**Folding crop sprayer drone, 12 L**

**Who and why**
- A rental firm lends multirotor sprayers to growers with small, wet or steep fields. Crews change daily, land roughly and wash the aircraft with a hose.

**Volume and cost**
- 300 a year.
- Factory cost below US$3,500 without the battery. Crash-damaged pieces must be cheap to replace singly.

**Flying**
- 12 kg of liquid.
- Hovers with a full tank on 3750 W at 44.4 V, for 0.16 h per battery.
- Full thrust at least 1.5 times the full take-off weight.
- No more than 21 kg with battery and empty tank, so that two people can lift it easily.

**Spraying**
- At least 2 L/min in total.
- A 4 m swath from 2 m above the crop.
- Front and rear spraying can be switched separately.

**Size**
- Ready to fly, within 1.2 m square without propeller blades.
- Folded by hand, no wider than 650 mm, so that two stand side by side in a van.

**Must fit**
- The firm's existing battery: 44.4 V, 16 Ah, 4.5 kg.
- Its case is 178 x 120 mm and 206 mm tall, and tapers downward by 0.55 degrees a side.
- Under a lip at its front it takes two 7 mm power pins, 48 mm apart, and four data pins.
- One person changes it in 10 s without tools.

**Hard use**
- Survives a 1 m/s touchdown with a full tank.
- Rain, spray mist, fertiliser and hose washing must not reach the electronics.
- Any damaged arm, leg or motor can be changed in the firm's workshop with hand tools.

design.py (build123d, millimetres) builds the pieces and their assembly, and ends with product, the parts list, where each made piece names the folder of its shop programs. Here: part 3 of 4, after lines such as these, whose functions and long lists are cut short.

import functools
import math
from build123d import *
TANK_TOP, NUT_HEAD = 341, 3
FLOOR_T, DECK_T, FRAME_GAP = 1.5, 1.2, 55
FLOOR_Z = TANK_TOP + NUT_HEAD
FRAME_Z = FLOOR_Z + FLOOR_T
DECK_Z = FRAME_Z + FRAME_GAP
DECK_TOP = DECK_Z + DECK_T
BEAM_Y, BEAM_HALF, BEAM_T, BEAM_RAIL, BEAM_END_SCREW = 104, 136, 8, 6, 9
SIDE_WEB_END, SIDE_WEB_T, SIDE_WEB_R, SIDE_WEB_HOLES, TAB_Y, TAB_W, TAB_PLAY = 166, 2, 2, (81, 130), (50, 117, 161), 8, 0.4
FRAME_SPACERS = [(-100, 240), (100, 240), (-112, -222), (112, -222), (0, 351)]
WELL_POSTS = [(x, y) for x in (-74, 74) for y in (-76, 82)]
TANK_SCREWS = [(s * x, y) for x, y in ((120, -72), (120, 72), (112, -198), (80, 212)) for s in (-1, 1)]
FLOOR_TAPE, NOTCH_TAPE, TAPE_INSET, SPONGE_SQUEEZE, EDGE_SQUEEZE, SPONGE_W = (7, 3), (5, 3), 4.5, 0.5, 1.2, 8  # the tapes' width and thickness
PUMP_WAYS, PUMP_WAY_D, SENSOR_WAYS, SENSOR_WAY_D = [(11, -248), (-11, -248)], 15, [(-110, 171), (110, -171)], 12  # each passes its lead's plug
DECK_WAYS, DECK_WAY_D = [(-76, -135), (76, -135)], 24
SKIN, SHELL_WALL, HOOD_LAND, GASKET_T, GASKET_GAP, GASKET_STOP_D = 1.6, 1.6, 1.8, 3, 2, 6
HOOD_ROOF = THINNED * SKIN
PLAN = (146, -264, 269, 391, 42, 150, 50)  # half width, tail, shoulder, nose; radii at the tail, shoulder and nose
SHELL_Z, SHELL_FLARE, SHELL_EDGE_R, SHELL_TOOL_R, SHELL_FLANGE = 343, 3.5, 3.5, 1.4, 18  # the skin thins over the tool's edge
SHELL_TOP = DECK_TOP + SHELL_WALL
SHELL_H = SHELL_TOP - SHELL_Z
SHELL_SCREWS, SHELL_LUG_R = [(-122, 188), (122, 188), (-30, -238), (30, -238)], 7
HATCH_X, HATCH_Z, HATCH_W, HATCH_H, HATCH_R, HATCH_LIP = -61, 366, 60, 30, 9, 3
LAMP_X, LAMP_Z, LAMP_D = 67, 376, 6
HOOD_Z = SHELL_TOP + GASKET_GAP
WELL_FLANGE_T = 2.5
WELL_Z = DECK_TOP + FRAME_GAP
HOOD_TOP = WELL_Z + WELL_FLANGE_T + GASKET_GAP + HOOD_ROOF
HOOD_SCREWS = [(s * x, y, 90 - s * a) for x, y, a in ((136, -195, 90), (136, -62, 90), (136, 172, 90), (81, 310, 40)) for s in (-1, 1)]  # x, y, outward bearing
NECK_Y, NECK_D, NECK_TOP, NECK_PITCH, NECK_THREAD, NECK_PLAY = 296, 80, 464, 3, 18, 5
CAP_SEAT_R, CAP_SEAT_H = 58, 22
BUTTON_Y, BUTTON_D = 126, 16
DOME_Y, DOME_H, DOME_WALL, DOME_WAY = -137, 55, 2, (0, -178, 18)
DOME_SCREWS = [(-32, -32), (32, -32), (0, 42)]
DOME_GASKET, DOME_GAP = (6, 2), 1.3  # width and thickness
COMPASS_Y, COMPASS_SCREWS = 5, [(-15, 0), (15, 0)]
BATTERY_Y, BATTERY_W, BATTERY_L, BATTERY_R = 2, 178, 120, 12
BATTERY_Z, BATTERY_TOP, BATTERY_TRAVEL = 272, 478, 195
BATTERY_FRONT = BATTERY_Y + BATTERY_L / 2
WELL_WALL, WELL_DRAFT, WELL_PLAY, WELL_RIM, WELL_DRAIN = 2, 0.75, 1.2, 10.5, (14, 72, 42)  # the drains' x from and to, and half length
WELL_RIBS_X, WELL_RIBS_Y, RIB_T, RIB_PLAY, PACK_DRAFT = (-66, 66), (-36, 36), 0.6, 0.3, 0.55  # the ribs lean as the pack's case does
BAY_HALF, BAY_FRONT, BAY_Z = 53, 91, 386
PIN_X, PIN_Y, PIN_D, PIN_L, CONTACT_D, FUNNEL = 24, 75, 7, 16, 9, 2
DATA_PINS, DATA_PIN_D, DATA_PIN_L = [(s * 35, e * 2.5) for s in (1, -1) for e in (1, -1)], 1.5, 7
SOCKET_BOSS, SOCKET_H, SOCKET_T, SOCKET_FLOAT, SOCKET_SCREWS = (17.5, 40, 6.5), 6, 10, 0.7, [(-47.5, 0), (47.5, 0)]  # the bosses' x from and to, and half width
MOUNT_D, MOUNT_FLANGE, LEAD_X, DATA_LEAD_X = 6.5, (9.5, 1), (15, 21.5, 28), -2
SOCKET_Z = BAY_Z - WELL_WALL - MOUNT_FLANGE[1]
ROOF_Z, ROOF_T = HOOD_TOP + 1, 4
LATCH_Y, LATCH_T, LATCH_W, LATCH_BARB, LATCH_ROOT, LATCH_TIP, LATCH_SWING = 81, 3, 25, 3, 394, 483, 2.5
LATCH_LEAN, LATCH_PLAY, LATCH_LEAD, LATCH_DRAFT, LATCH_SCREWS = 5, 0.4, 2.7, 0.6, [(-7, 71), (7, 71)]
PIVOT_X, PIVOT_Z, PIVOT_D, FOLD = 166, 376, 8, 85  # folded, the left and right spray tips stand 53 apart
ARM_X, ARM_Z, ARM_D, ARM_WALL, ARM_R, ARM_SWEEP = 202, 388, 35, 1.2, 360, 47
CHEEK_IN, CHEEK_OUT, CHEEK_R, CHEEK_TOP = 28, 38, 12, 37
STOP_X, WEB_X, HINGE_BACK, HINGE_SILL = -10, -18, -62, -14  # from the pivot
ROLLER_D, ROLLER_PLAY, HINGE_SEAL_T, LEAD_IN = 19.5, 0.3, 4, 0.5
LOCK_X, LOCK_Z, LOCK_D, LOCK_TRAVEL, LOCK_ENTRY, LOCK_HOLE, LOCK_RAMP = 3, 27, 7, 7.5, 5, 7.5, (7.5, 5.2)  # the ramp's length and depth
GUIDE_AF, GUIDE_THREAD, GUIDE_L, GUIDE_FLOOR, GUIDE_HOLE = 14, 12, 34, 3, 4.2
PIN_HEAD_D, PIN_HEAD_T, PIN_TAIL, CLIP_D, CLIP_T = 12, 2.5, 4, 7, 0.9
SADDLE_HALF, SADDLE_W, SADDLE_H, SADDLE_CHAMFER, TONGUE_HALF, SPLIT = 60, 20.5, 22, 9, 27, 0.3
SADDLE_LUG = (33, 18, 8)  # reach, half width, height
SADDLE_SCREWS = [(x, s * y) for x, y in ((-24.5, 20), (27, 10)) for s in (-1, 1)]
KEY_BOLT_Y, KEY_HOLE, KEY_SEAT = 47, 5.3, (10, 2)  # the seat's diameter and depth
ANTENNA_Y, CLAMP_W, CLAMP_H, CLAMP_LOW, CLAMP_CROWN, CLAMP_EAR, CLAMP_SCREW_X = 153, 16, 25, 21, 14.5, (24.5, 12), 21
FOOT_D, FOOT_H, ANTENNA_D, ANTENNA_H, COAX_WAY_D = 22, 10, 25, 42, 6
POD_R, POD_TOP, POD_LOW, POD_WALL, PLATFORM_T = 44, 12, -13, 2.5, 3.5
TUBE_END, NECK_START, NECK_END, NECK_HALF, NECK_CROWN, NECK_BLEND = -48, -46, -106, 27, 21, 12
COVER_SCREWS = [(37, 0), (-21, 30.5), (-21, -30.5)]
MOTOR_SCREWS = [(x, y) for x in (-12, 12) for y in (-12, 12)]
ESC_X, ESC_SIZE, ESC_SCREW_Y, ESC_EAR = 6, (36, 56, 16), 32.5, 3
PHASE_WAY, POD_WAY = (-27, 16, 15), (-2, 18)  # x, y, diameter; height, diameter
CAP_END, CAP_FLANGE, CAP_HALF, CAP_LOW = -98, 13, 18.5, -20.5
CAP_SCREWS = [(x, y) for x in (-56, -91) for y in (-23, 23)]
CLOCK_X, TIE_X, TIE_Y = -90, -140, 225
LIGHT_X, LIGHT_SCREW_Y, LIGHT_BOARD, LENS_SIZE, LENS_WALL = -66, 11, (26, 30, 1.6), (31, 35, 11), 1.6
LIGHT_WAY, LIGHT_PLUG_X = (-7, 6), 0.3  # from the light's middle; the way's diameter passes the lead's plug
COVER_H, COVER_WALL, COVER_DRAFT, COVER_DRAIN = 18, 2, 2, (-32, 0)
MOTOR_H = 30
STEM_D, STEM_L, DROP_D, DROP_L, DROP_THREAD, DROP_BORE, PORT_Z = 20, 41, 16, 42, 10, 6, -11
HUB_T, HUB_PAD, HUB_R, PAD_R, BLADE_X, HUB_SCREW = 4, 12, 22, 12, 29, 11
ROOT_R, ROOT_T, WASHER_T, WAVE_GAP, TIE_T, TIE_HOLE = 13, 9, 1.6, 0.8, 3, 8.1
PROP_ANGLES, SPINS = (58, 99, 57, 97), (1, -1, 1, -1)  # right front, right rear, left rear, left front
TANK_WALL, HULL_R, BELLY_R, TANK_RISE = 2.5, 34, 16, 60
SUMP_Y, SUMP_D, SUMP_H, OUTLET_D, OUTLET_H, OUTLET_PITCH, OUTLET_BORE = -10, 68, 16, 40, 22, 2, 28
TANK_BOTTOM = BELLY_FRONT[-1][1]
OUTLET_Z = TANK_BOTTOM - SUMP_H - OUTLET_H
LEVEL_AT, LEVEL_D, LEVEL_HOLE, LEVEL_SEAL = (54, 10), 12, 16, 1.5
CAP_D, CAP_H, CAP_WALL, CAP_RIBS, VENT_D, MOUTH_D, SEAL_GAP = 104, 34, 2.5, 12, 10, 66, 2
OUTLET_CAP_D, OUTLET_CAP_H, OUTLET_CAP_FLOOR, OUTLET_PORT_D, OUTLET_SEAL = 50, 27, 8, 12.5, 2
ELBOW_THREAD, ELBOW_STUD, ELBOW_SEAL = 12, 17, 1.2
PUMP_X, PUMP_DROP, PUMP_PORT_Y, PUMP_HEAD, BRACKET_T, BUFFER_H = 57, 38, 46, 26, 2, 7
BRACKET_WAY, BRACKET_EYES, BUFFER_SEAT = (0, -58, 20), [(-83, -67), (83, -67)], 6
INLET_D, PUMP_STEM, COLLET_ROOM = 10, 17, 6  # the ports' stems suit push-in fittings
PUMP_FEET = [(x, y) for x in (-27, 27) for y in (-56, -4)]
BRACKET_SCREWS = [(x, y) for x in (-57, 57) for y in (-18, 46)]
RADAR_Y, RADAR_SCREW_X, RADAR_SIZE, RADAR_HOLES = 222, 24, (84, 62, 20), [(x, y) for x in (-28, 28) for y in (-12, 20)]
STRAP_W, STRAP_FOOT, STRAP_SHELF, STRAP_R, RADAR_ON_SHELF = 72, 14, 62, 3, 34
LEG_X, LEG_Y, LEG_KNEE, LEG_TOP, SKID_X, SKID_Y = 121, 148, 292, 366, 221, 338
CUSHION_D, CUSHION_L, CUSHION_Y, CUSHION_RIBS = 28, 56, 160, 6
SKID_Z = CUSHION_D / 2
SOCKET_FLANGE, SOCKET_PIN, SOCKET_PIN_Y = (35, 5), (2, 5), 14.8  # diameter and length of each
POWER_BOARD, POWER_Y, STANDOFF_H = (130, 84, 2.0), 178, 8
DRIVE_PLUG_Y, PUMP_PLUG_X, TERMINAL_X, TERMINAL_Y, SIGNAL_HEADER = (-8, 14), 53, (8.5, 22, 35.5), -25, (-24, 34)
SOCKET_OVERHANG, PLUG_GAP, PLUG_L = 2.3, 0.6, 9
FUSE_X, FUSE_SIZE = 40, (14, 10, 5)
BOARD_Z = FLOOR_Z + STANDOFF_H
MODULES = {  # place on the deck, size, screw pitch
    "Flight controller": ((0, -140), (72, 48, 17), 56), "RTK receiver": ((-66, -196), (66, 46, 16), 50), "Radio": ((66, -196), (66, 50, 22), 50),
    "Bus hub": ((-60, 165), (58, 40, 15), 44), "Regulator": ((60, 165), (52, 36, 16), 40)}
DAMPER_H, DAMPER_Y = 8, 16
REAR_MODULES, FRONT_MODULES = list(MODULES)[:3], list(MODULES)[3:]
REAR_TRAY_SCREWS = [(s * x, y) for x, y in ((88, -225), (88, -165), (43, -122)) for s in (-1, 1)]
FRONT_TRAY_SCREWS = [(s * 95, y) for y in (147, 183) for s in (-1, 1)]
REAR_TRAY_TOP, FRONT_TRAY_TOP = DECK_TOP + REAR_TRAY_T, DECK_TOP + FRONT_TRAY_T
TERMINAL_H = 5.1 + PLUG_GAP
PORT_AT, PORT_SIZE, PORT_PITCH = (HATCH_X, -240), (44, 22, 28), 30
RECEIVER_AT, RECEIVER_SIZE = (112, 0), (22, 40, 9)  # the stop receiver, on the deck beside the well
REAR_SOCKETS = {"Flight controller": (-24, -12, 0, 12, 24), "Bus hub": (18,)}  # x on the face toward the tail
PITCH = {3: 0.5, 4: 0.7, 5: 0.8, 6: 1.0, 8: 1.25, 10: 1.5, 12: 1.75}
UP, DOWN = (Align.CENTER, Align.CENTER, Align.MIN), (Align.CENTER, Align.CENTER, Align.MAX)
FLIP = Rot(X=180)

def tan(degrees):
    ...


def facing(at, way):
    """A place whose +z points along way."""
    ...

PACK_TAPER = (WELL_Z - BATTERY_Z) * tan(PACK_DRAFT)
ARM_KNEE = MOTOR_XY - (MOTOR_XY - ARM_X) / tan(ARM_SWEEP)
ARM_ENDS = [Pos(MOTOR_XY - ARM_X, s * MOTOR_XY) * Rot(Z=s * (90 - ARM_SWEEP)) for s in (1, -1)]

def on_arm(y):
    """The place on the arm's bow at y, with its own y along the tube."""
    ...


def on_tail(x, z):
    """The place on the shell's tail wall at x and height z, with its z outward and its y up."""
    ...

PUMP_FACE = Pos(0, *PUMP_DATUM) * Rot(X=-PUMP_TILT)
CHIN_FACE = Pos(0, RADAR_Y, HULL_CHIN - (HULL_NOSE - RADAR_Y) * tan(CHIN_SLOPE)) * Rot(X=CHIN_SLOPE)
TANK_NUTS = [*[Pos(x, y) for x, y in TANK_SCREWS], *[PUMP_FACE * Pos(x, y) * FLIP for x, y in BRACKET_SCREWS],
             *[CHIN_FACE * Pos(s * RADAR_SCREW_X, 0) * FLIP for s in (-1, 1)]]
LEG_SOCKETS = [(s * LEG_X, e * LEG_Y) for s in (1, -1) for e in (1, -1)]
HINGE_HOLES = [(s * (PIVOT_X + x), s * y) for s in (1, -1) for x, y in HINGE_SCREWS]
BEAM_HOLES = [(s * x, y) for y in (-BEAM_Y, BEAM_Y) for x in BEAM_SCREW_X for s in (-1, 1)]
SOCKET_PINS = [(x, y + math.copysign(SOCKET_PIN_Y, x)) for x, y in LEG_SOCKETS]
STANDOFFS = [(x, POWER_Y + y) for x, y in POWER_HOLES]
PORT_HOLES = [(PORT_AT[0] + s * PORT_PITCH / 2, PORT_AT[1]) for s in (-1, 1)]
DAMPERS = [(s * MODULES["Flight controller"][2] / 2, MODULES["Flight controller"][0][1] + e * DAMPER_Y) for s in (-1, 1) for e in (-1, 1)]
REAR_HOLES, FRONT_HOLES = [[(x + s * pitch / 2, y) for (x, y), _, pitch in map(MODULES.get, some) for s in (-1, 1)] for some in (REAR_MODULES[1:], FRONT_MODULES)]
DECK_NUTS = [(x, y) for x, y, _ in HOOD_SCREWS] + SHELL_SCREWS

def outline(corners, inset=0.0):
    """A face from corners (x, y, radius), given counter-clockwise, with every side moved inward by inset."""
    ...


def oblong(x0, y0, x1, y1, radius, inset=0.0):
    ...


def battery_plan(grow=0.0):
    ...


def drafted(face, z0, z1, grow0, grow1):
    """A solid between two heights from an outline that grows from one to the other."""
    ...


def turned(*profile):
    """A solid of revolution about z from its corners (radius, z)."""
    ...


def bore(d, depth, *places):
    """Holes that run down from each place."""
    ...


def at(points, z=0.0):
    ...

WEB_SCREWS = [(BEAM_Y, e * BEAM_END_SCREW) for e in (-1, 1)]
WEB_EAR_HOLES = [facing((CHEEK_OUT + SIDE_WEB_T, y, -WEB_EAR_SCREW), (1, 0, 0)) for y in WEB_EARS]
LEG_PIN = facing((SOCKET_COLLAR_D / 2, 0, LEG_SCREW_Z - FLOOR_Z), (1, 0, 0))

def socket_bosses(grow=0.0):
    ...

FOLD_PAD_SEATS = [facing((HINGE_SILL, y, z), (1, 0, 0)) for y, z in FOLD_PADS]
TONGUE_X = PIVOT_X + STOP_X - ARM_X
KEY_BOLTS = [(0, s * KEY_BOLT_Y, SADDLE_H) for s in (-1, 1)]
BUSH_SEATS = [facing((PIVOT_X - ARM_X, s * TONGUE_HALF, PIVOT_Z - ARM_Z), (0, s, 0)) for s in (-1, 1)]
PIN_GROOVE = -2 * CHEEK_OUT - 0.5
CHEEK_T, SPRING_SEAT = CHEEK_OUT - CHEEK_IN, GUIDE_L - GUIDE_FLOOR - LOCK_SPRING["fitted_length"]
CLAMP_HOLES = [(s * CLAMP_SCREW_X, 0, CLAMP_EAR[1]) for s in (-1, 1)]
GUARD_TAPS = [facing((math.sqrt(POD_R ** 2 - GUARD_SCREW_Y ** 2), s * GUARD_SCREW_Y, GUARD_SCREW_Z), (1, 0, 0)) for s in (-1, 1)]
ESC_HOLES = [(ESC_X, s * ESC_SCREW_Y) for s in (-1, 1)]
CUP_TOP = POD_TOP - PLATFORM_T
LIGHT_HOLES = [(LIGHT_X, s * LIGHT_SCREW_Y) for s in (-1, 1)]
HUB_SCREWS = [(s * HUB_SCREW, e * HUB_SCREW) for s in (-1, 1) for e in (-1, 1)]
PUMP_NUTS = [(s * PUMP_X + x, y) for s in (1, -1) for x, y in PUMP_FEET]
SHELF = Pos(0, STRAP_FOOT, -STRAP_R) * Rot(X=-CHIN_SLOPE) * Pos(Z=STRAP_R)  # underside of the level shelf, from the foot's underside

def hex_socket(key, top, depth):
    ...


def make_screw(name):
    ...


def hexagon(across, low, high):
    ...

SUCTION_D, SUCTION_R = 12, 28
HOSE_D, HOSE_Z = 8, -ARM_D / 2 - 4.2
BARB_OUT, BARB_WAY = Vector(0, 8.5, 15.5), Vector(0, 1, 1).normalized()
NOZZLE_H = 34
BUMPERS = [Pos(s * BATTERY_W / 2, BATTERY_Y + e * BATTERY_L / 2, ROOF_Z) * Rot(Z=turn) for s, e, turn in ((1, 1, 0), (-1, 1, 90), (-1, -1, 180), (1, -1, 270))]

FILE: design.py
def make_battery():
    """Smart pack in a drafted case, with a carrying bar. Its power and data contacts lie sunk behind funnels, under the roof at its front."""
    mouth, r = SOCKET_Z + SOCKET_H + 1, PIN_D / 2
    with BuildPart() as pack:
        add(drafted(battery_plan, BATTERY_Z, BATTERY_Z + 3, -PACK_TAPER - 3, 3 * tan(PACK_DRAFT) - PACK_TAPER))
        add(drafted(battery_plan, BATTERY_Z + 3, WELL_Z, 3 * tan(PACK_DRAFT) - PACK_TAPER, 0))
        extrude(Pos(Z=WELL_Z) * battery_plan(), BATTERY_TOP - WELL_Z, dir=(0, 0, 1))
        extrude(Pos(Z=BATTERY_TOP) * oblong(-46, BATTERY_Y - 38, 46, BATTERY_Y + 10, 6), 24, dir=(0, 0, -1), mode=Mode.SUBTRACT)
        extrude(Pos(Z=BATTERY_TOP - 3) * oblong(-84, BATTERY_Y - 10, 84, BATTERY_Y + 8, 2), 7, dir=(0, 0, 1))
        extrude(Pos(Z=ROOF_Z) * oblong(-BAY_HALF - 4, BATTERY_FRONT - 5, BAY_HALF + 4, BAY_FRONT + 3, 4), ROOF_T, dir=(0, 0, 1))
        extrude(Pos(Z=ROOF_Z) * oblong(-LATCH_W / 2 - 1.5, LATCH_Y - 0.3, LATCH_W / 2 + 1.5, BAY_FRONT - 1, 1), ROOF_T, dir=(0, 0, 1), mode=Mode.SUBTRACT)
        for s in (-1, 1):
            with Locations((s * (PIN_X + 4), PIN_Y - 4, mouth)):
                Box(26, 30, ROOF_Z + 1 - mouth, align=UP)
            add(Pos(s * PIN_X, PIN_Y, mouth) * turned((0, 0), (r + FUNNEL, 0), (r + 0.01, FUNNEL + 1), (r + 0.01, PIN_L + 1), (0, PIN_L + 1)), mode=Mode.SUBTRACT)
            with Locations((s * (BAY_HALF - 14), BATTERY_FRONT + 5, ROOF_Z + ROOF_T)):
                Box(8, 14, 3, align=UP)  # the roof's lugs
        add([Pos(x, PIN_Y + y, mouth) * turned((0, 0), (1.6, 0), (DATA_PIN_D / 2 + 0.01, 1.5), (DATA_PIN_D / 2 + 0.01, DATA_PIN_L), (0, DATA_PIN_L)) for x, y in DATA_PINS], mode=Mode.SUBTRACT)
        with Locations(*BUMPERS):
            Cylinder(26, 30, align=UP, mode=Mode.SUBTRACT)
    return pack.part


def make_battery_display():
    with BuildPart() as display:
        extrude(oblong(-37, -16, 37, 16, 3), 1.5, dir=(0, 0, 1))
        bore(12, 0.6, (22, 0, 1.5))
        bore(3, 0.6, *[(x, 0, 1.5) for x in range(-26, 7, 8)])
    return display.part


def make_battery_socket():
    """The bridge that holds the pins, hung in two rubber mounts; z from its top"""
    with BuildPart() as socket:
        extrude(oblong(-BAY_HALF, -9, BAY_HALF, 11, 4), SOCKET_T, dir=(0, 0, -1))
        extrude(socket_bosses(), SOCKET_H, dir=(0, 0, 1))
        chamfer(socket.edges().group_by(Axis.Z)[-1], LEAD_IN)
        extrude(oblong(-12, -12, 12, 2, 2), 5, dir=(0, 0, -1), mode=Mode.SUBTRACT)  # room for the latch's nuts
        bore(CONTACT_D, SOCKET_H + SOCKET_T - 1, *[(s * PIN_X, 0, SOCKET_H) for s in (-1, 1)])
        bore(DATA_PIN_D, SOCKET_H, *at(DATA_PINS, SOCKET_H))
        bore(6.2, 6, *[facing((s * x, 11, -SOCKET_T / 2), (0, 1, 0)) for s in (-1, 1) for x in LEAD_X])
        bore(3, 6, facing((DATA_LEAD_X, 11, -SOCKET_T / 2), (0, 1, 0)))
        bore(3, 8.5, *at(SOCKET_SCREWS))
    return socket.part


def make_socket_seal():
    """Sponge round a boss of the socket, against the bay's floor"""
    with BuildPart() as seal:
        extrude(socket_bosses(2.4)[0], MOUNT_FLANGE[1] + SPONGE_SQUEEZE, dir=(0, 0, 1))
        extrude(socket_bosses()[0], SOCKET_H, dir=(0, 0, 1), mode=Mode.SUBTRACT)
    return seal.part


def make_battery_contact():
    """Round-nosed power pin; it is dead while the pack is out"""
    r, tip = PIN_D / 2, SOCKET_H + PIN_L
    with BuildPart() as contact:
        add(turned((0, 1 - SOCKET_T), (CONTACT_D / 2, 1 - SOCKET_T), (CONTACT_D / 2, SOCKET_H), (r, SOCKET_H), (r, tip), (0, tip)))
        fillet(contact.edges().filter_by(GeomType.CIRCLE).sort_by(Axis.Z)[-1], 2)
    return contact.part


def make_data_pin():
    """Shorter than the power pins, which centre the socket before it enters"""
    with BuildPart() as pin:
        Cylinder(DATA_PIN_D / 2, SOCKET_H + DATA_PIN_L, align=UP)
        fillet(pin.edges().filter_by(GeomType.CIRCLE).sort_by(Axis.Z)[-1], 0.5)
    return pin.part


def along_y(*profile):
    return Rot(X=-90) * turned(*profile)


def make_right_pump():
    """Diaphragm pump with its motor's stator: 10 mm inlet stem toward -x, 8 mm outlet stem toward +x."""
    with BuildPart() as pump:
        add(along_y((4.03, -60), (17, -60), (17, -38), (20.5, -38), (20.5, -14), (22, -12), (22, 14), (0, 14), (0, -42), (4.03, -42)))
        extrude(Plane.XZ.offset(-14) * oblong(-PUMP_HEAD, -PUMP_HEAD, PUMP_HEAD, PUMP_HEAD, 15), 43, dir=(0, 1, 0))
        with Locations(*[facing((s * 18, 14, e * 18), (0, -1, 0)) for s in (-1, 1) for e in (-1, 1)]):
            Cylinder(2.8, 2.5, align=UP)
        extrude(Pos(Z=PUMP_HEAD - 3) * oblong(-32, -62, 32, 2, 6), 3, dir=(0, 0, 1))
        with Locations((0, -17, 18)):
            Box(20, 38, 5, align=UP)
        bore(BUFFER_SEAT, 3, *at(PUMP_FEET, PUMP_HEAD))
        for way, d in ((-1, INLET_D), (1, HOSE_D)):
            with Locations(facing((way * PUMP_HEAD, PUMP_PORT_Y, 0), (way, 0, 0))):
                Cylinder(d / 2, PUMP_STEM, align=UP)
        bore(4.5, 2 * (PUMP_HEAD + PUMP_STEM), facing((PUMP_HEAD + PUMP_STEM, PUMP_PORT_Y, 0), (1, 0, 0)))
    return pump.part


def make_left_pump():
    with BuildPart() as pump:
        add(make_right_pump())
        mirror(about=Plane.YZ, mode=Mode.REPLACE)
    return pump.part


def make_pump_rotor():
    with BuildPart() as rotor:
        add(along_y((0, -66), (18.5, -66), (20.5, -64), (20.5, -38.5), (17.6, -38.5), (17.6, -60.1), (4, -60.1), (4, -42.1), (0, -42.1)))
        bore(3.4, 1.5, *[facing((x, -66, z), (0, -1, 0)) for x, z in ((14, 0), (-14, 0), (0, 14), (0, -14))])
    return rotor.part


def fitting(d, *legs):
    """A push-in fitting from its legs (way, length, mouth's diameter)."""
    with BuildPart() as part:
        Sphere(d / 2 + 0.4)
        for way, length, _ in legs:
            add(facing((0, 0, 0), way) * turned((0, 0), (d / 2 - 1, 0), (d / 2, length - 9), (d / 2, length - 2.5), (d / 2 - 1, length - 2.5), (d / 2 - 1, length), (0, length)))
        for way, length, mouth in legs:
            bore(mouth, 11, facing(Vector(way) * length, way))
            bore(0.36 * d + 0.1 * legs.index((way, length, mouth)), length + 1, facing(Vector(way) * length, way))
    return part.part


TEE_ARM, TEE_STEM, METER_END, LEG_L = PUMP_X - PUMP_HEAD - COLLET_ROOM, 19, -36, 17
SPLITTER_X = PUMP_X + PUMP_HEAD + COLLET_ROOM + LEG_L


def make_suction_tee():
    return fitting(19, ((1, 0, 0), TEE_ARM, INLET_D), ((-1, 0, 0), TEE_ARM, INLET_D), ((0, 0, -1), TEE_STEM, 12))


def make_pressure_tee():
    return fitting(14, ((-1, 0, 0), LEG_L, HOSE_D), ((1, 0, 0), LEG_L, HOSE_D), ((0, 1, 0), LEG_L, HOSE_D))


def make_hose_elbow():
    return fitting(14, ((-1, 0, 0), LEG_L, HOSE_D), ((0, 0, 1), LEG_L, HOSE_D))


def make_bleed_valve():
    with BuildPart() as valve:
        add(fitting(14, ((0, 0, -1), LEG_L, HOSE_D), ((0, 0, 1), LEG_L, HOSE_D)))
        add(facing((5, 0, 0), (1, 0, 0)) * turned((0, 0), (4.5, 0), (4.5, 8), (9, 9), (9, 19), (7.5, 21), (0, 21)))
    return valve.part


def make_flow_meter():
    """Turbine meter; z from the mouth of the tee that it plugs into."""
    with BuildPart() as meter:
        add(turned((0, 11), (6, 11), (6, 0), (8, 0), (8, -26), (5, -26), (5, METER_END), (0, METER_END)))
        with Locations((5, 0, -13)):
            Cylinder(13, 24, rotation=(90, 0, 0))
        bore(7, 60, (0, 0, 11))
    return meter.part


ELBOW_DROP, ELBOW_REACH = 17, 26


def make_outlet_elbow():
    with BuildPart() as elbow:
        Cylinder(ELBOW_THREAD / 2, ELBOW_STUD, align=UP)
        hexagon(18, -5, 0)
        Cylinder(7.5, ELBOW_DROP + 7, align=DOWN)
        with Locations(facing((0, 0, -ELBOW_DROP), (0, -1, 0))):
            Cylinder(5, ELBOW_REACH, align=UP)
        bore(7.5, ELBOW_STUD + ELBOW_DROP + 4, (0, 0, ELBOW_STUD))
        bore(7, ELBOW_REACH, facing((0, -ELBOW_REACH, -ELBOW_DROP), (0, -1, 0)))
    return elbow.part


def make_sump_strainer():
    """Mesh cone on a rubber rim, which seals the outlet cap; its stainless mesh is drawn as slots"""
    with BuildPart() as strainer:
        add(turned((12, 0), (19, 0), (19, OUTLET_SEAL + 0.4), (OUTLET_BORE / 2 + 0.25, OUTLET_SEAL + 0.4), (OUTLET_BORE / 2 + 0.25, 5.5), (12.5, 7), (10, 34), (0, 34), (0, 33), (9, 33)))
        with PolarLocations(11, 6), Locations((0, 0, 18)):
            Box(8, 4, 22, mode=Mode.SUBTRACT)
    return strainer.part


def make_filler_basket():
    r = MOUTH_D / 2
    with BuildPart() as basket:
        add(turned((0, -80), (r - 6, -80), (r - 0.3, -3), (r - 0.3, 0), (r + 2, 0), (r + 2, 1), (r - 1.3, 1), (r - 1.3, -3), (r - 7, -79), (0, -79)))
        with PolarLocations(r - 4, 8), Locations((0, 0, -45)):
            Box(12, 12, 56, mode=Mode.SUBTRACT)
    return basket.part


def make_cap_vent():
    with BuildPart() as vent:
        add(turned((1.5, 3), (9, 2.2), (11, 0), (VENT_D / 2, 0), (VENT_D / 2, -CAP_WALL), (VENT_D / 2 + 0.6, -CAP_WALL), (VENT_D / 2 - 1, -CAP_WALL - 3), (1.5, -CAP_WALL - 3)))
    return vent.part


def make_sensor_seal():
    """Snaps into the tank's floor; the sensor squeezes its wall by a fifth."""
    inner, r, lip = LEVEL_D / 2 - 0.5, LEVEL_HOLE / 2, TANK_WALL + 0.3
    with BuildPart() as seal:
        add(turned((inner, -LEVEL_SEAL), (r + 2.5, -LEVEL_SEAL), (r + 2.5, 0), (r, 0), (r, lip), (r + 0.7, lip), (r - 0.7, 5), (inner, 5)))
    return seal.part


def make_level_sensor():
    r, barb = LEVEL_D / 2, LEVEL_SEAL + 5
    with BuildPart() as sensor:
        add(turned((0, 15), (0, -9), (5, -9), (5, -4), (9, -4), (9, 0), (r, 0), (r, barb), (r + 0.3, barb), (r - 0.8, 10)))
    return sensor.part


def make_battery_lug():
    """Crimped ring lug under the head of its screw; the shank, which lies in the board's terminal, is left out"""
    with BuildPart() as lug:
        Cylinder(5.5, 1.2, align=UP)
        Cylinder(4.25, 5, align=UP)
        hex_socket(4, 5, 2.5)
        extrude(oblong(-4, -9, 4, 0, 0), 1.2, dir=(0, 0, 1))
        with Locations(facing((0, -7, 4), (0, -1, 0))):
            Cylinder(3.9, 9, align=UP)
    return lug.part


def make_drive_fuse():
    with BuildPart() as fuse:
        Box(*FUSE_SIZE, align=UP)
    return fuse.part


def make_stop_receiver():
    """Taped to the deck; its socket looks toward the nose"""
    with BuildPart() as receiver:
        Box(*RECEIVER_SIZE, align=UP)
        fillet(receiver.edges().filter_by(Axis.Z), 2)
        with Locations((-4, RECEIVER_SIZE[1] / 2, 5.5)):
            Box(9, 4, 5, mode=Mode.SUBTRACT)
    return receiver.part


def make_plug(width, height):
    """The grip of a keyed power plug; x from its socket's mouth. Its nose, which lies in the board's socket, is left out"""
    with BuildPart() as plug:
        extrude(Plane.YZ * outline([(-width / 2, 0), (width / 2 - 2, 0), (width / 2, 2), (width / 2, height - 2), (width / 2 - 2, height), (-width / 2, height)]), PLUG_L, dir=(1, 0, 0))
    return plug.part


# ================================================================ where every copy stands

SIDES = [Rot(Z=0), Rot(Z=180)]  # right, left
HINGES = [side * Pos(PIVOT_X, 0, PIVOT_Z) for side in SIDES]
ARMS = [side * Pos(ARM_X, 0, ARM_Z) for side in SIDES]
PODS = [arm * end for arm in ARMS for end in ARM_ENDS]
HUBS = [Pos(pod.position) * Pos(Z=POD_TOP + MOTOR_H) * Rot(Z=angle) for pod, angle in zip(PODS, PROP_ANGLES)]
PADS = [hub * Rot(Z=turn) * Pos(BLADE_X, 0, HUB_PAD) for hub in HUBS for turn in (0, 180)]
BLADES = [pad * Pos(Z=WASHER_T + ROOT_T / 2) for pad in PADS]
LOCKS = [Pos(s * (PIVOT_X + LOCK_X), -CHEEK_IN, PIVOT_Z + LOCK_Z) * Rot(X=90) for s in (1, -1)]
PINS = [Pos(s * PIVOT_X, CHEEK_OUT, PIVOT_Z) * Rot(X=-90) for s in (1, -1)]
CLAMPS = [arm * on_arm(ANTENNA_Y) * Pos(X=0.045) for arm in ARMS]
LIGHTS = [pod * Pos(LIGHT_X, 0, CAP_LOW) for pod in PODS]
STEMS = [pod * Pos(Z=POD_LOW - COVER_H) for pod in PODS]
DROPS = [stem * Pos(Z=-STEM_L) for stem in STEMS]
BARB = Pos(-DROP_D / 2, 0, PORT_Z) * Rot(Y=-90) * Rot(Z=-90)
NOZZLES = [drop * Pos(Z=-DROP_L) for drop in DROPS]
TANK, SHELL, HOOD, DOME = Pos(Z=TANK_TOP), Pos(Z=SHELL_Z), Pos(Z=HOOD_Z), Pos(0, DOME_Y, HOOD_TOP + DOME_GAP)
DOME_SEAT, SOCKET_SEAT = Pos(0, DOME_Y, HOOD_TOP), Pos(0, PIN_Y, SOCKET_Z)
WEBS = [side * Pos(BEAM_HALF, 0, FRAME_Z + FRAME_GAP / 2) * end * Plane.YZ.location for side in SIDES for end in (Rot(), FLIP)]

LEG_SEATS = [Pos(x, y, FLOOR_Z) * Rot(Z=90 - math.copysign(90, x)) for x, y in LEG_SOCKETS]
NOTCH_TAPES = [Pos(PLAN[0] + (SHELL_FLARE - SHELL_WALL) / 2, e * (CHEEK_OUT + NOTCH_TAPE[1] / 2), FRAME_Z + FRAME_GAP / 2) * Rot(Y=-math.degrees(SHELL_FLARE / SHELL_H)) for e in (1, -1)]
FANS = [Pos(Z=-NOZZLE_H) * Rot(Z=s * ARM_SWEEP) for s in (1, -1, 1, -1)]  # every flat fan lies across the flight
BRACKET = TANK * PUMP_FACE * Pos(Z=-NUT_HEAD - BRACKET_T)
PUMP_AXIS = TANK * PUMP_FACE * Pos(Z=-PUMP_DROP)
PUMPS = [PUMP_AXIS * Pos(s * PUMP_X, 0) for s in (1, -1)]
SUCTION = PUMP_AXIS * Pos(0, PUMP_PORT_Y)
METER = SUCTION * Pos(Z=-TEE_STEM)
SPLITTERS = [SUCTION * Pos(SPLITTER_X, 0), SUCTION * Pos(-SPLITTER_X, 0) * Rot(Y=180)]
OUTLET = TANK * Pos(0, SUMP_Y, OUTLET_Z - OUTLET_SEAL)
ELBOW = OUTLET * Pos(Z=-OUTLET_CAP_FLOOR - ELBOW_SEAL) * Rot(Z=25)
STRAP = TANK * CHIN_FACE * Pos(Z=-NUT_HEAD - BRACKET_T)
RADAR = STRAP * SHELF * Pos(0, RADAR_ON_SHELF)
FILLER = Pos(0, NECK_Y, NECK_TOP)
POWER = Pos(0, POWER_Y, BOARD_Z)
BOARD_TOP = BOARD_Z + POWER_BOARD[2]
MOUTH_X, MOUTH_Y = POWER_BOARD[0] / 2 + SOCKET_OVERHANG, POWER_BOARD[1] / 2 + SOCKET_OVERHANG
RISER_X, RISERS = 152, [(SUCTION.position.Y, SUCTION.position.Z), (-112, 157)]  # y and z of the elbows: from the pump beside it, from the far pump
VALVES = [(s * RISER_X, RISERS[1][0], z) for s, z in ((1, 283), (-1, 303))]


def on(frames, *places):
    return [frame * place for frame in frames for place in places]


def under(points, z):
    return [place * FLIP for place in at(points, z)]


PLACES = {
    "Floor plate": [Pos(Z=FLOOR_Z)], "Deck": [Pos(Z=DECK_Z)],
    "Cross member": [Pos(0, y + BEAM_T / 2, FRAME_Z + FRAME_GAP / 2) * Rot(X=90) for y in (-BEAM_Y, BEAM_Y)],
    "Side web": WEBS, "Web screw": on(WEBS, *at(WEB_SCREWS, SIDE_WEB_T)), "Ear screw": on(WEBS, *WEB_EAR_HOLES),
    "Front seal": [Pos(Z=FRAME_Z)], "Rear seal": [Pos(Z=FRAME_Z)], "Notch seal": on(SIDES, *NOTCH_TAPES), "Well seal": [Pos(Z=FRAME_Z)], "Neck gasket": [Pos(0, NECK_Y, FRAME_Z)],
    "Hinge seal": on(HINGES, Plane.YZ.offset(WEB_X - HINGE_SEAL_T).location), "Fold pad": on(HINGES, *FOLD_PAD_SEATS),
    "Spacer": at(FRAME_SPACERS, FRAME_Z) + at(WELL_POSTS, DECK_TOP),
    "Spacer screw": under(FRAME_SPACERS, FLOOR_Z) + at(FRAME_SPACERS, DECK_TOP) + under(WELL_POSTS, DECK_Z),
    "Member screw": under(BEAM_HOLES, FLOOR_Z) + at(BEAM_HOLES, DECK_TOP),
    "Hinge body": HINGES, "Hinge grommet": HINGES, "Hinge screw": under(HINGE_HOLES, FLOOR_Z) + at(HINGE_HOLES, DECK_TOP),
    "Deck nut": under(DECK_NUTS + REAR_TRAY_SCREWS + FRONT_TRAY_SCREWS, DECK_Z), "Grommet": at(DECK_WAYS, DECK_Z), "Pump grommet": at(PUMP_WAYS, FLOOR_Z), "Sensor grommet": at(SENSOR_WAYS, FLOOR_Z),
    "Standoff": at(STANDOFFS, FLOOR_Z), "Power board": [POWER], "Board screw": at(STANDOFFS, BOARD_TOP),
    "Drive fuse": at([(s * FUSE_X, POWER_Y + y) for s in (1, -1) for y in DRIVE_PLUG_Y], BOARD_TOP),
    "Drive plug": [Pos(s * (MOUTH_X + PLUG_GAP), POWER_Y + y, BOARD_TOP) * Rot(Z=90 - s * 90) for s in (1, -1) for y in DRIVE_PLUG_Y],
    "Pump plug": [Pos(s * PUMP_PLUG_X, POWER_Y - MOUTH_Y - PLUG_GAP, BOARD_TOP) * Rot(Z=-90) for s in (1, -1)], "Regulator plug": [Pos(0, POWER_Y + MOUTH_Y + PLUG_GAP, BOARD_TOP) * Rot(Z=90)],
    "Battery lug": [Pos(s * x, POWER_Y + TERMINAL_Y, BOARD_TOP + TERMINAL_H) for s in (1, -1) for x in TERMINAL_X],
    "Service port": at([PORT_AT], FRAME_Z), "Port screw": under(PORT_HOLES, FLOOR_Z),
    "Rear tray": [Pos(Z=DECK_TOP)], "Front tray": [Pos(Z=DECK_TOP)], "Tray screw": at(REAR_TRAY_SCREWS, REAR_TRAY_TOP) + at(FRONT_TRAY_SCREWS, FRONT_TRAY_TOP),
    **{name: at([spot], FRONT_TRAY_TOP if name in FRONT_MODULES else REAR_TRAY_TOP + DAMPER_H * (name == "Flight controller")) for name, (spot, _, _) in MODULES.items()},
    "Damper": at(DAMPERS, REAR_TRAY_TOP), "Stop receiver": at([RECEIVER_AT], DECK_TOP), "Module screw": under(REAR_HOLES + DAMPERS + FRONT_HOLES, DECK_TOP),
    "Leg socket": LEG_SEATS, "Socket pin": at(SOCKET_PINS, FRAME_Z - SOCKET_PIN[1]), "Socket screw": at(LEG_SOCKETS, DECK_TOP),
    "Leg": SIDES, "Leg screw": on(LEG_SEATS, LEG_PIN),
    "Cushion": on(SIDES, *[Pos(SKID_X, s * CUSHION_Y, SKID_Z) * Rot(X=90) for s in (-1, 1)]),
    "Battery well": [Pos(Z=WELL_Z)], "Well screw": at(WELL_POSTS, WELL_Z + WELL_FLANGE_T), "Well gasket": [Pos(Z=WELL_Z + WELL_FLANGE_T)],
    "Battery socket": [SOCKET_SEAT], "Battery contact": on([SOCKET_SEAT], Pos(-PIN_X, 0), Pos(PIN_X, 0)), "Data pin": on([SOCKET_SEAT], *at(DATA_PINS)), "Socket seal": on([SOCKET_SEAT], *SIDES),
    "Socket mount": on([SOCKET_SEAT], *at(SOCKET_SCREWS, MOUNT_FLANGE[1])), "Contact screw": on([SOCKET_SEAT], *at(SOCKET_SCREWS, WELL_WALL + 2 * MOUNT_FLANGE[1])),
    "Battery latch": [Pos(Z=BAY_Z) * Plane.YZ.location], "Latch screw": at(LATCH_SCREWS, BAY_Z + LATCH_T), "Latch nut": under(LATCH_SCREWS, BAY_Z - WELL_WALL),
    "Battery": [Pos()], "Battery bumper": BUMPERS, "Battery display": [Pos(0, BATTERY_Y + 30, BATTERY_TOP)],
    "Side shell": [SHELL], "Shell screw": at(SHELL_SCREWS, SHELL_TOP), "Hatch": [SHELL * on_tail(HATCH_X, HATCH_Z)], "Status lamp": [SHELL * on_tail(LAMP_X, LAMP_Z)],
    "Hood gasket": [Pos(Z=SHELL_TOP)], "Gasket stop": at(HOOD_SCREWS, SHELL_TOP), "Hood": [HOOD], "Hood screw": at(HOOD_SCREWS, HOOD_Z + HOOD_LAND),
    "Neck seal": [HOOD * Pos(0, NECK_Y, CAP_SEAT_H)], "Dome grommet": at([DOME_WAY], HOOD_TOP - HOOD_ROOF),
    "Power button": [Pos(0, BUTTON_Y, HOOD_TOP)], "Button nut": [Pos(0, BUTTON_Y, HOOD_TOP - HOOD_ROOF)],
    "Dome gasket": [DOME_SEAT], "Compass": [DOME_SEAT * Pos(0, COMPASS_Y)], "Compass screw": on([DOME_SEAT * Pos(0, COMPASS_Y)], *under(COMPASS_SCREWS, -HOOD_ROOF)),
    "Dome": [DOME], "Dome screw": on([DOME_SEAT], *under(DOME_SCREWS, -HOOD_ROOF)), "Whip antenna": [DOME * Pos(Z=DOME_H)], "Whip nut": [DOME * Pos(Z=DOME_H - DOME_WALL)],
    "Tank": [TANK], "Neck collar": [FILLER], "Tank outlet": [TANK * Pos(0, SUMP_Y, OUTLET_Z)], "Tank nut": on([TANK], *TANK_NUTS), "Tank screw": at(TANK_SCREWS, FRAME_Z),
    "Filler cap": [FILLER], "Cap seal": [FILLER * Pos(Z=SEAL_GAP - GASKET_T)], "Cap vent": [FILLER * Pos(Z=SEAL_GAP + CAP_WALL)], "Filler basket": [FILLER],
    "Outlet cap": [OUTLET], "Outlet plate": [OUTLET], "Sump strainer": [OUTLET], "Outlet elbow": [ELBOW], "Elbow seal": [ELBOW], "Elbow nut": [OUTLET],
    "Sensor seal": [TANK * Pos(*LEVEL_AT, TANK_BOTTOM)], "Level sensor": [TANK * Pos(*LEVEL_AT, TANK_BOTTOM - LEVEL_SEAL)],
    "Suction clip": [ELBOW * facing((0, 7 - ELBOW_REACH, -ELBOW_DROP), (0, -1, 0)), METER * Pos(Z=METER_END + 7) * FLIP],
    "Pump bracket": [BRACKET], "Bracket screw": on([BRACKET], *under(BRACKET_SCREWS, 0)) + on([STRAP], *under([(s * RADAR_SCREW_X, 0) for s in (-1, 1)], 0)),
    "Pump nut": on([BRACKET], *at(PUMP_NUTS, BRACKET_T)), "Pump buffer": on([BRACKET], *at(PUMP_NUTS, -BUFFER_H)), "Pump screw": on([BRACKET], *under(PUMP_NUTS, -BUFFER_H - 3)),
    "Right pump": PUMPS[:1], "Left pump": PUMPS[1:], "Pump rotor": PUMPS, "Suction tee": [SUCTION], "Flow meter": [METER], "Pressure tee": SPLITTERS,
    "Hose elbow": [side * Pos(RISER_X, s * y, z) for side, s in zip(SIDES, (1, -1)) for y, z in RISERS], "Bleed valve": [Pos(*spot) * side for spot, side in zip(VALVES, SIDES)],
    "Radar bracket": [STRAP], "Radar": [RADAR * Rot(Y=180)], "Radar screw": on([RADAR], *at(RADAR_HOLES, BRACKET_T)),
    "Hinge pin": PINS, "Pin clip": on(PINS, Pos(Z=PIN_GROOVE - CLIP_T - 0.025) * Rot(Z=-90)),
    "Lock guide": LOCKS, "Lock plunger": LOCKS, "Lock spring": on(LOCKS, Pos(Z=SPRING_SEAT)), "Lock knob": on(LOCKS, Pos(Z=GUIDE_L)),
    "Arm": ARMS, "Upper saddle": ARMS, "Lower saddle": ARMS, "Hinge bush": on(ARMS, *BUSH_SEATS), "Wire roller": on(HINGES, Rot(X=90)), "Arm bush": ARMS,
    "Tongue screw": on(ARMS, *at(SADDLE_SCREWS[:2], SADDLE_H)), "Lug screw": on(ARMS, *at(SADDLE_SCREWS[2:], SADDLE_LUG[2])),
    "Key bolt": on(ARMS, *at(KEY_BOLTS, SADDLE_H - KEY_SEAT[1])), "Key nut": on(ARMS, *under(KEY_BOLTS, -SADDLE_H)),
    "Coax bush": on(ARMS, on_arm(ANTENNA_Y) * Pos(Z=ARM_D / 2 - 3)), "Antenna clamp": CLAMPS, "Clamp cap": on(CLAMPS, FLIP), "Clamp screw": on(CLAMPS, *[Pos(*hole) for hole in CLAMP_HOLES]),
    "Antenna foot": on(CLAMPS, Pos(Z=CLAMP_H)), "RTK antenna": on(CLAMPS, Pos(Z=CLAMP_H + FOOT_H)),
    "Hose tie": on(ARMS, *[on_arm(s * TIE_Y) for s in (1, -1)], *[end * Pos(X=TIE_X) * Rot(Z=90) for end in ARM_ENDS]),
    "Motor mount": PODS, "Mount cap": PODS, "Cap screw": on(PODS, *under(CAP_SCREWS, -CAP_FLANGE)), "Clocking screw": on(PODS, Pos(CLOCK_X, 0, NECK_CROWN)),
    "Motor stator": on(PODS, Pos(Z=POD_TOP)), "Motor rotor": on(HUBS, Pos(Z=-MOTOR_H)), "Motor bell": on(HUBS, Pos(Z=-MOTOR_H)),
    "Motor screw": on(PODS, *under(MOTOR_SCREWS, CUP_TOP)), "Phase bush": on(PODS, *at([PHASE_WAY], CUP_TOP)),
    "Speed controller": on(PODS, Pos(ESC_X, 0, CUP_TOP)), "Controller screw": on(PODS, *under(ESC_HOLES, CUP_TOP - ESC_EAR)),
    "Pod cover": on(PODS, Pos(Z=POD_LOW)), "Cover screw": on(PODS, *under(COVER_SCREWS, POD_LOW - 2)),
    "Motor guard": PODS, "Guard screw": on(PODS, *[place * Pos(Z=4) for place in GUARD_TAPS]),
    "Lead bush": on(LIGHTS, Pos(LIGHT_WAY[0], 0)), "Light board": on(LIGHTS, FLIP), "Light lens": LIGHTS, "Lens screw": on(PODS, *under(LIGHT_HOLES, CAP_LOW - LIGHT_BOARD[2] - 2)),
    "Drop stem": STEMS, "Stem screw": on(STEMS, Pos(Z=COVER_WALL + 1)), "Drop tube": DROPS, "Hose barb": on(DROPS, BARB),
    "Hose clip": on(DROPS, BARB * facing(BARB_OUT - BARB_WAY * 5.5, BARB_WAY)),
    "Nozzle body": NOZZLES, "Nozzle lever": on(NOZZLES, Pos(-30, 0)), "Nozzle cap": [nozzle * fan for nozzle, fan in zip(NOZZLES, FANS)],
    "Propeller hub": HUBS, "Hub screw": on(HUBS, *at(HUB_SCREWS, HUB_T)), "Hub tie": on(HUBS, Pos(Z=HUB_PAD + 2 * WASHER_T + ROOT_T + WAVE_GAP)),
    "Pivot bolt": PADS, "Lower washer": PADS, "Upper washer": on(PADS, Pos(Z=WASHER_T + ROOT_T)), "Wave washer": on(PADS, Pos(Z=2 * WASHER_T + ROOT_T)),
    "Blade": BLADES[0:2] + BLADES[4:6], "Reverse blade": BLADES[2:4] + BLADES[6:8]}

SCREWS = {
    "Spacer screw": "ISO7380 M3x8", "Member screw": "ISO7380 M4x10", "Hinge screw": "ISO7380 M5x10", "Board screw": "ISO7380 M3x8", "Port screw": "ISO7380 M3x6",
    "Module screw": "ISO7380 M3x6", "Compass screw": "ISO7380 M3x6", "Socket screw": "ISO7380 M6x12", "Leg screw": "ISO7380 M4x30", "Well screw": "ISO10642 M3x10",
    "Web screw": "ISO7380 M4x10", "Ear screw": "ISO7380 M3x10", "Latch screw": "ISO7380 M3x10", "Shell screw": "ISO7380 M3x6", "Tray screw": "ISO7380 M3x6", "Hood screw": "ISO7380 M3x10", "Tank screw": "ISO7380 M5x12", "Bracket screw": "ISO7380 M5x12",
    "Pump screw": "ISO7380 M4x14", "Radar screw": "ISO7380 M3x8", "Tongue screw": "ISO7380 M5x30", "Lug screw": "ISO7380 M5x16", "Key bolt": "ISO4762 M5x50",  # the wires pass its plain shank
    "Clamp screw": "ISO4762 M3x20", "Cap screw": "ISO4762 M4x20", "Clocking screw": "ISO7380 M4x6", "Motor screw": "ISO10642 M4x10", "Controller screw": "ISO4762 M3x6",
    "Cover screw": "ISO7380 M3x8", "Guard screw": "ISO7380 M4x12", "Lens screw": "ISO7380 M3x8", "Stem screw": "ISO7380 M8x20", "Hub screw": "ISO7380 M4x10"}


def copies(name, shape=None):
    shape = shape or make_screw(SCREWS[name])
    return [place * shape for place in PLACES[name]]


def module(name):
    _, size, pitch = MODULES[name]
    rows = (-DAMPER_Y, DAMPER_Y) if name == "Flight controller" else (0,)
    return size, [(s * pitch / 2, y) for s in (-1, 1) for y in rows], REAR_SOCKETS.get(name, ())


PORT = PORT_SIZE, [(s * PORT_PITCH / 2, 0) for s in (-1, 1)]


def names(name, share=0, of=1):
    """The copies of a piece, or one of several equal shares of them."""
    count = len(PLACES[name]) // of
    return [f"{name}-{share * count + k + 1}" for k in range(count)]


def place_of(copy):
    name, _, number = copy.rpartition("-")
    return PLACES[name][int(number) - 1]


def point(place, *local):
    return [round(v, 3) for v in (place * Pos(*local)).position] if local else [round(v, 3) for v in place.position]


def way(place, *local):
    return [round(v, 5) for v in (place * Pos(*local)).position - place.position]


def put(which, local=(0, 0, 1), travel=40):
    """Steps that bring copies in from a direction of their own; those that come the same way share a step."""
    steps = {}
    for copy in names(which) if isinstance(which, str) else which:
        steps.setdefault(tuple(way(place_of(copy), *local)), []).append(copy)
    return [{"put": some, "from": list(side), "travel": travel} for side, some in steps.items()]


def bring(group, side, travel):
    return {"put": ["@" + group], "from": side, "travel": travel}


def together(which, side, travel):
    return {"put": which, "from": side, "travel": travel}


def thread(male, d, pitch, start, end):
    return {"male": male, "d": d, "pitch": pitch, "from": list(start), "to": list(end)}


def tapped(d, depth, points, z=0.0):
    return [thread(False, d, PITCH[d], (x, y, z), (x, y, z + depth)) for x, y in points]


def cable(d, finish, *stops):
    """A lead through corners (body, point[, radius]), bent to three diameters or to that radius."""
    points, through = [Vector(*stop[1]) for stop in stops], []
    heads = [(b - a).normalized() for a, b in zip(points, points[1:])]

    def add_stop(body, spot, head):
        if not through or (Vector(*through[-1][1]) - spot).length > 0.5:
            through.append([body, [round(v, 2) for v in spot], [round(v, 4) for v in head]])

    add_stop(stops[0][0], points[0], heads[0])
    for stop, corner, a, b in zip(stops[1:], points[1:], heads, heads[1:]):
        radius, half = stop[2] if len(stop) > 2 else 3 * d + 0.3, a.get_angle(b) / 2
        add_stop(stop[0], corner - a * radius * tan(half), a)
        if half > 15:
            add_stop(stop[0], corner + (b - a).normalized() * radius * (1 / math.cos(math.radians(half)) - 1), (a + b).normalized())
        add_stop(stop[0], corner + b * radius * tan(half), b)
    add_stop(stops[-1][0], points[-1], heads[-1])
    return {"d": d, "finish": finish, "through": through}


def fixed(*points):
    return [("frame", p) for p in points]


ARM_NAMES, CORNERS = ("right arm", "left arm"), ("right front", "right rear", "left rear", "left front")
PLUG_Z, FACE_X, LANE_X, LANE_Z = BOARD_TOP + 4.4, ESC_X - ESC_SIZE[0] / 2, 9.7, -0.2  # the power leads' place in the tube's section


def down_the_arm(k, out, z, side_y, end_z):
    """From the hinge to the speed controller of drive k, at a place in the tube's section."""
    body, arm, pod, ahead = ARM_NAMES[k // 2], ARMS[k // 2], PODS[k], (1, -1)[k % 2]
    return [(body, point(arm, TONGUE_X + 8, ahead * side_y, z)), (body, point(arm, out, ahead * side_y, z)), (body, point(arm, out, ahead * (ARM_KNEE - out * tan(ARM_SWEEP / 2)), z), ARM_R - out),
            (body, point(pod, -110, -ahead * out, z)), (body, point(pod, -62, -ahead * (out - LANE_X) * (z < 0), end_z)), (body, point(pod, FACE_X, -ahead * (out - LANE_X) * (z < 0), end_z))]


def drive_cables(k):
    body, pod, s, front = ARM_NAMES[k // 2], PODS[k], (1, -1)[k // 2], k in (0, 3)
    leads = []
    for out, side_y in ((LANE_X - 2.2, 6.5), (LANE_X + 2.2, 2.2)):
        y = side_y if front else -side_y
        lane = round((y + 6.5) / 4.33)
        pole = -1 if lane % 2 else 1
        start, colour, loop = POWER_Y + DRIVE_PLUG_Y[1 - lane // 2] + 3.6 * pole, "red" if pole == s else "black", 25  # the loop pays out the 18 mm that a fold draws
        x0, x1 = s * (93.5 + 4.3 * lane), s * (120 + 4.3 * lane)
        leads.append(cable(4, colour + " rubber", *fixed((s * (MOUTH_X + PLUG_L - 2), start, PLUG_Z), (x0, start, PLUG_Z), (x0, start + loop, PLUG_Z), (x0, start + loop, PLUG_Z + loop),
                                                         (x0 + s * 4.5, 66 + 1.8 * lane, ARM_Z + LANE_Z), (x1, 44 + 1.8 * lane, ARM_Z + LANE_Z), (x1, y, ARM_Z + LANE_Z)),
                           *down_the_arm(k, out, LANE_Z, side_y, -4)))
    y, lane, (_, fy), z = (4.5 if front else -4.5), (0 if front else 4), MODULES["Flight controller"][0], REAR_TRAY_TOP + DAMPER_H + 8.5
    y0 = fy + (11.6 if front else 7.6)
    slack = [(s * (103 + lane), -88, 387), (s * (112 + lane), -88, 353), (s * (123 + lane), -62, 353), (s * (123 + lane), -62, 384)]  # pays out the 23 mm that a fold draws
    leads.append(cable(3, "black rubber", *fixed((s * 34, y0, z), (s * (74 + lane), y0, z), (s * (74 + lane), y0, 387 - lane), (s * (103 + lane), -116 - lane / 2, 387 - lane), *slack,
                                                 (s * (123 + lane), -34, 384), (s * (123 + lane), y - 11, ARM_Z + 3.4), (s * (123 + lane), y, ARM_Z + 3.4)), *down_the_arm(k, 8, 3.4, 4.5, 1)))
    for dy, colour in ((-4.1, "yellow"), (0, "blue"), (4.1, "orange")):
        y = PHASE_WAY[1] + dy
        leads.append(cable(4, colour + " rubber", *[(body, point(pod, *p)) for p in ((FACE_X, y, -4.5), (PHASE_WAY[0], y, -4.5), (PHASE_WAY[0], y, POD_TOP + 9))]))
    x, low = LIGHT_X + LIGHT_WAY[0], CAP_LOW - LIGHT_BOARD[2] - 2.2
    for y, colour in ((-0.45, "black"), (0.45, "red")):
        leads.append(cable(0.8, colour + " rubber", *[(body, point(pod, *p)) for p in ((FACE_X, y, -6.4), (x, y, -6.4), (x, y, low), (LIGHT_X + LIGHT_PLUG_X - 3, y, low))]))
    return leads


def antenna_cable(side):
    s, (x, y), z, body, arm = (1, -1)[side], MODULES["RTK receiver"][0], REAR_TRAY_TOP + 8, ARM_NAMES[side], ARMS[side]
    deck = [(x + 31, y + 9, z), (-20, y + 9, z), (-8, -168, z), (71, -168 + 1, z), (71, -152, z + 3), (71, -139, z + 3)] if s > 0 else [(x - 31, y + 9, z), (-108, y + 9, z), (-108, -160, z), (-71, -160, z + 3), (-71, -139, z + 3)]
    slack = [(s * 98, -76, 388), (s * 105, -76, 355), (s * 116, -52, 355), (s * 117.5, -52, 382)]  # pays out the 28 mm that a fold draws
    return cable(2.5, "black rubber", *fixed(*deck, (s * 71, -139, 381), (s * 68, -120, 381), (s * 84, -94, 386), *slack, (s * 117.5, -27, 382), (s * 117.5, -12, ARM_Z + 7), (s * 117.5, 0, ARM_Z + 7)),
                 (body, point(arm, TONGUE_X + 8, 0, 7)), (body, point(arm, 7, 0, 7)), (body, point(arm, 7, 75, 7)), (body, point(CLAMPS[side], 0, -30, 7)), (body, point(CLAMPS[side], 0, 0, 7)),
                 (body, point(CLAMPS[side], 0, 0, CLAMP_H + FOOT_H - 6)))


def spray_hose(k):
    """From its elbow beside the tank to the nozzle of drive k. The left pump feeds the front pair, the right pump the rear."""
    body, arm, pod, s, ahead = ARM_NAMES[k // 2], ARMS[k // 2], PODS[k], (1, -1)[k // 2], (1, -1)[k % 2]
    front = k in (0, 3)
    y, z = RISERS[front == (s > 0)]
    z = VALVES[k // 2][2] if front == (s > 0) else z
    along_tank = [(s * 148.5, -60, 322), (s * 148.5, 80, 322)]  # inboard of the folded saddle
    corners = [(s * RISER_X, y, 340)] if not front else [(RISER_X, y, 322), *along_tank] if s > 0 else [(-RISER_X, y, 262), (-142, RISERS[1][0], 268), *along_tank]
    rise = [(s * RISER_X, y, z + LEG_L - 10), *corners]
    tie = arm * on_arm(ahead * TIE_Y)
    barb = DROPS[k] * BARB
    return cable(HOSE_D, "#e6eee4 plastic", *fixed(*rise), (body, point(tie, 0, -ahead * 28, HOSE_Z)), (body, point(tie, 0, ahead * (ARM_R * tan((ARM_SWEEP - abs(on_arm(TIE_Y).orientation.Z)) / 2)), HOSE_Z), ARM_R - 20),
                 (body, point(pod, -118, 0, HOSE_Z)), (body, point(barb, *(BARB_OUT + BARB_WAY * 26))), (body, point(barb, *(BARB_OUT - BARB_WAY * 6))))


def pressure_hoses(side):
    s, tee, (y, z), (far_y, far_z) = (1, -1)[side], SPLITTERS[side], *RISERS
    cross = point(tee, 0, 40 + 9 * side, 0)
    across = [(60, *cross[1:]), (120, far_y, far_z)] if side else [(-40, *cross[1:]), (-72, cross[1], cross[2] - 13), (-103, far_y, cross[2] - 13), (-128, far_y, far_z)]  # one dips under the other
    return [cable(HOSE_D, "#e6eee4 plastic", *fixed(point(tee, LEG_L - 10, 0, 0), (s * (RISER_X - LEG_L + 10), y, z))),
            cable(HOSE_D, "#e6eee4 plastic", *fixed((s * RISER_X, far_y, far_z + LEG_L - 10), (s * RISER_X, far_y, VALVES[side][2] - LEG_L + 10))),
            cable(HOSE_D, "#e6eee4 plastic", *fixed(point(tee, 0, LEG_L - 10, 0), cross, *across, (-s * (RISER_X - LEG_L + 10), far_y, far_z)))]


def pump_cable(side):
    s, pump, z = (1, -1)[side], PUMPS[side], BOARD_TOP + 2.6
    way_x, way_y = PUMP_WAYS[side]
    return cable(4.5, "black rubber", *fixed((s * PUMP_PLUG_X, POWER_Y - MOUTH_Y - PLUG_L + 2, z), (s * PUMP_PLUG_X, 84, z), (s * 99, 84, 352), (s * 99, -84, 355), (s * 62, -122, 357), (way_x, -190, 364), (way_x, way_y, 364),
                                             (way_x, way_y, 300), (s * 3, way_y, 262), (s * 3, way_y, 204), point(pump, -s * 36, -25, 0), point(pump, -s * 20, -25, 0)))

def body_cables():
    z, fz = REAR_TRAY_TOP + 8, REAR_TRAY_TOP + DAMPER_H + 8.5
    (_, lamp_y, lamp_z), meter = point(SHELL * on_tail(LAMP_X, LAMP_Z), 0, 0, -12), point(METER, 5, 12, -13)
    thin = [
        [(0, POWER_Y + MOUTH_Y + PLUG_L - 2, BOARD_TOP + 2.6), (0, 246, BOARD_TOP + 2.6), (0, 246, 378), (3, 222, 386), (3, 222, z + 6), (100, 205, z + 4), (100, 172, z), (84, 172, z)],  # power board to regulator
        [(84, 158, z), (112, 158, z), (112, 125, z + 3), (112, -153, z + 3), (60, -153, fz - 2), (34, -153, fz - 2)],  # regulator to flight controller
        [(84, 160.8, z), (116, 160.8, z), (116, 125, z + 3), (116, -186, z + 3), (97, -186, z + 3)],  # regulator to radio
        [(36, 172, z), (-33, 173, z)],  # regulator to bus hub
        [(84, 155.2, z), (108, 155.2, z), (108, RECEIVER_AT[1] + RECEIVER_SIZE[1] / 2 - 2, DECK_TOP + 5.5)],  # regulator to stop receiver
        [(-87, 157, z), (-112, 157, z), (-112, 125, z + 3), (-112, -153, z + 3), (-60, -153, fz - 2), (-34, -153, fz - 2)],  # bus hub to flight controller
        [(-35, -205, z), (-12, -205, z), (-12, -185, fz), (-12, -162, fz)],  # RTK receiver to flight controller
        [(35, -206, z + 3), (12, -206, z + 3), (12, -185, fz), (12, -162, fz)],  # radio to flight controller
        # The three leads to the hood lie in loops, so that it can stand beside the bay while they are plugged in.
        [(35, -186, z + 3), (22, -186, z + 3), (22, -190, 434), (90, -202, 440), (90, -179, 444), (4, -179, 444), (4, -179, 490), (0, DOME_Y, 494), point(DOME, 0, 0, DOME_H - 8)],  # radio to whip
        [(0, -162, fz), (0, -200, fz), (0, -200, 440), (-85, -200, 440), (-85, -179, 444), (-3, -179, 444), (-3, -179, HOOD_TOP + 8), (-3, DOME_Y - 19, HOOD_TOP + 8)],  # flight controller to compass
        [(36, 158, z), (20, 158, z), (20, 158, 430), (20, 228, 430), (0, 228, 430), (0, BUTTON_Y, 430), (0, BUTTON_Y, HOOD_TOP - 22)],  # regulator to button
        [point(SOCKET_SEAT, DATA_LEAD_X, 6, -SOCKET_T / 2), (DATA_LEAD_X, 134, SOCKET_Z - SOCKET_T / 2), (DATA_LEAD_X - 6, 134, z), (-42, 132, z), (-42, 147, z)],  # the pack's data to the bus hub
        [(-33, 157, z), (-12, 157, z + 3), (-5, 200, z + 8), (-5, 219, z + 8), (-5, 219, 380), (SIGNAL_HEADER[0], POWER_Y + SIGNAL_HEADER[1], 378), (SIGNAL_HEADER[0], POWER_Y + SIGNAL_HEADER[1], BOARD_TOP + 4)],  # bus hub to the pumps' signal header
        [(-87, 173, z), (-100, 173, z), (-100, 205, z + 6), (-12, 224, z + 10), (-12, 224, 390), (-110, 215, 384), (-110, 171, 372), (-110, 171, 270), (-118, 176, 240), (-62, 272, 255), point(RADAR, -60, 13, -10), point(RADAR, -40, 13, -10)],  # to the radar
        [(24, -162, fz), (24, -175, fz), (24, -175, fz + 16), (81, -160, fz + 16), (81, -139, fz + 9), (81, -139, 372), (LAMP_X, -225, lamp_z), (LAMP_X, lamp_y, lamp_z)],  # to the status lamp
        [(-24, -162, fz), (-24, -175, fz), (-24, -175, fz + 16), (-81, -160, fz + 16), (-81, -139, fz + 9), (-81, -139, 366), (PORT_AT[0], -200, 360), (PORT_AT[0], PORT_AT[1] + 9, 360)]]  # to the service port
    for k, end in enumerate(([(70, -104, 184), (5, -120, 172), (5, meter[1] + 18, meter[2] - 4.8), meter], [(90, -96, 182), (96, -70, 138), (LEVEL_AT[0], -20, 126), (*LEVEL_AT, 126), (*LEVEL_AT, TANK_TOP + TANK_BOTTOM - LEVEL_SEAL - 9)])):
        x, y = 75 + k * 3, -141 - k * 1.5  # flow meter and level sensor
        thin.append([(34, -145.5 - 3 * k, fz + 1.5), (x, y, fz + 2 + 4 * k), (x, y, 364 + 4 * k), (108.7 + 2.6 * k, -171, 364 + 4 * k), (108.7 + 2.6 * k, -171, 265), (112 + 2.6 * k, -150, 205), *end])
    lug_z = BOARD_TOP + TERMINAL_H + 4
    lead_z = SOCKET_Z - SOCKET_T / 2
    heavy = [cable(6, colour + " rubber", *fixed((s * start, PIN_Y + 5, lead_z), (s * start, 109, lead_z), (s * end, 130, lug_z), (s * end, POWER_Y + TERMINAL_Y - 8, lug_z)))
             for s, colour in ((1, "red"), (-1, "black")) for start, end in zip(LEAD_X, TERMINAL_X)]
    suction = cable(SUCTION_D, "#e6eee4 plastic", *fixed(point(ELBOW, 0, 8 - ELBOW_REACH, -ELBOW_DROP), point(ELBOW, 0, -62, -ELBOW_DROP), (20, -108, 80)),
                    ("frame", point(METER, 0, 0, METER_END - 40), SUCTION_R), *fixed(point(METER, 0, 0, METER_END + 9)))
    return [*heavy, suction, *[cable(2.5, "black rubber", *fixed(*points)) for points in thin]]


# ================================================================ order of assembly

ABOVE, BELOW = [0, 0, 1], [0, 0, -1]
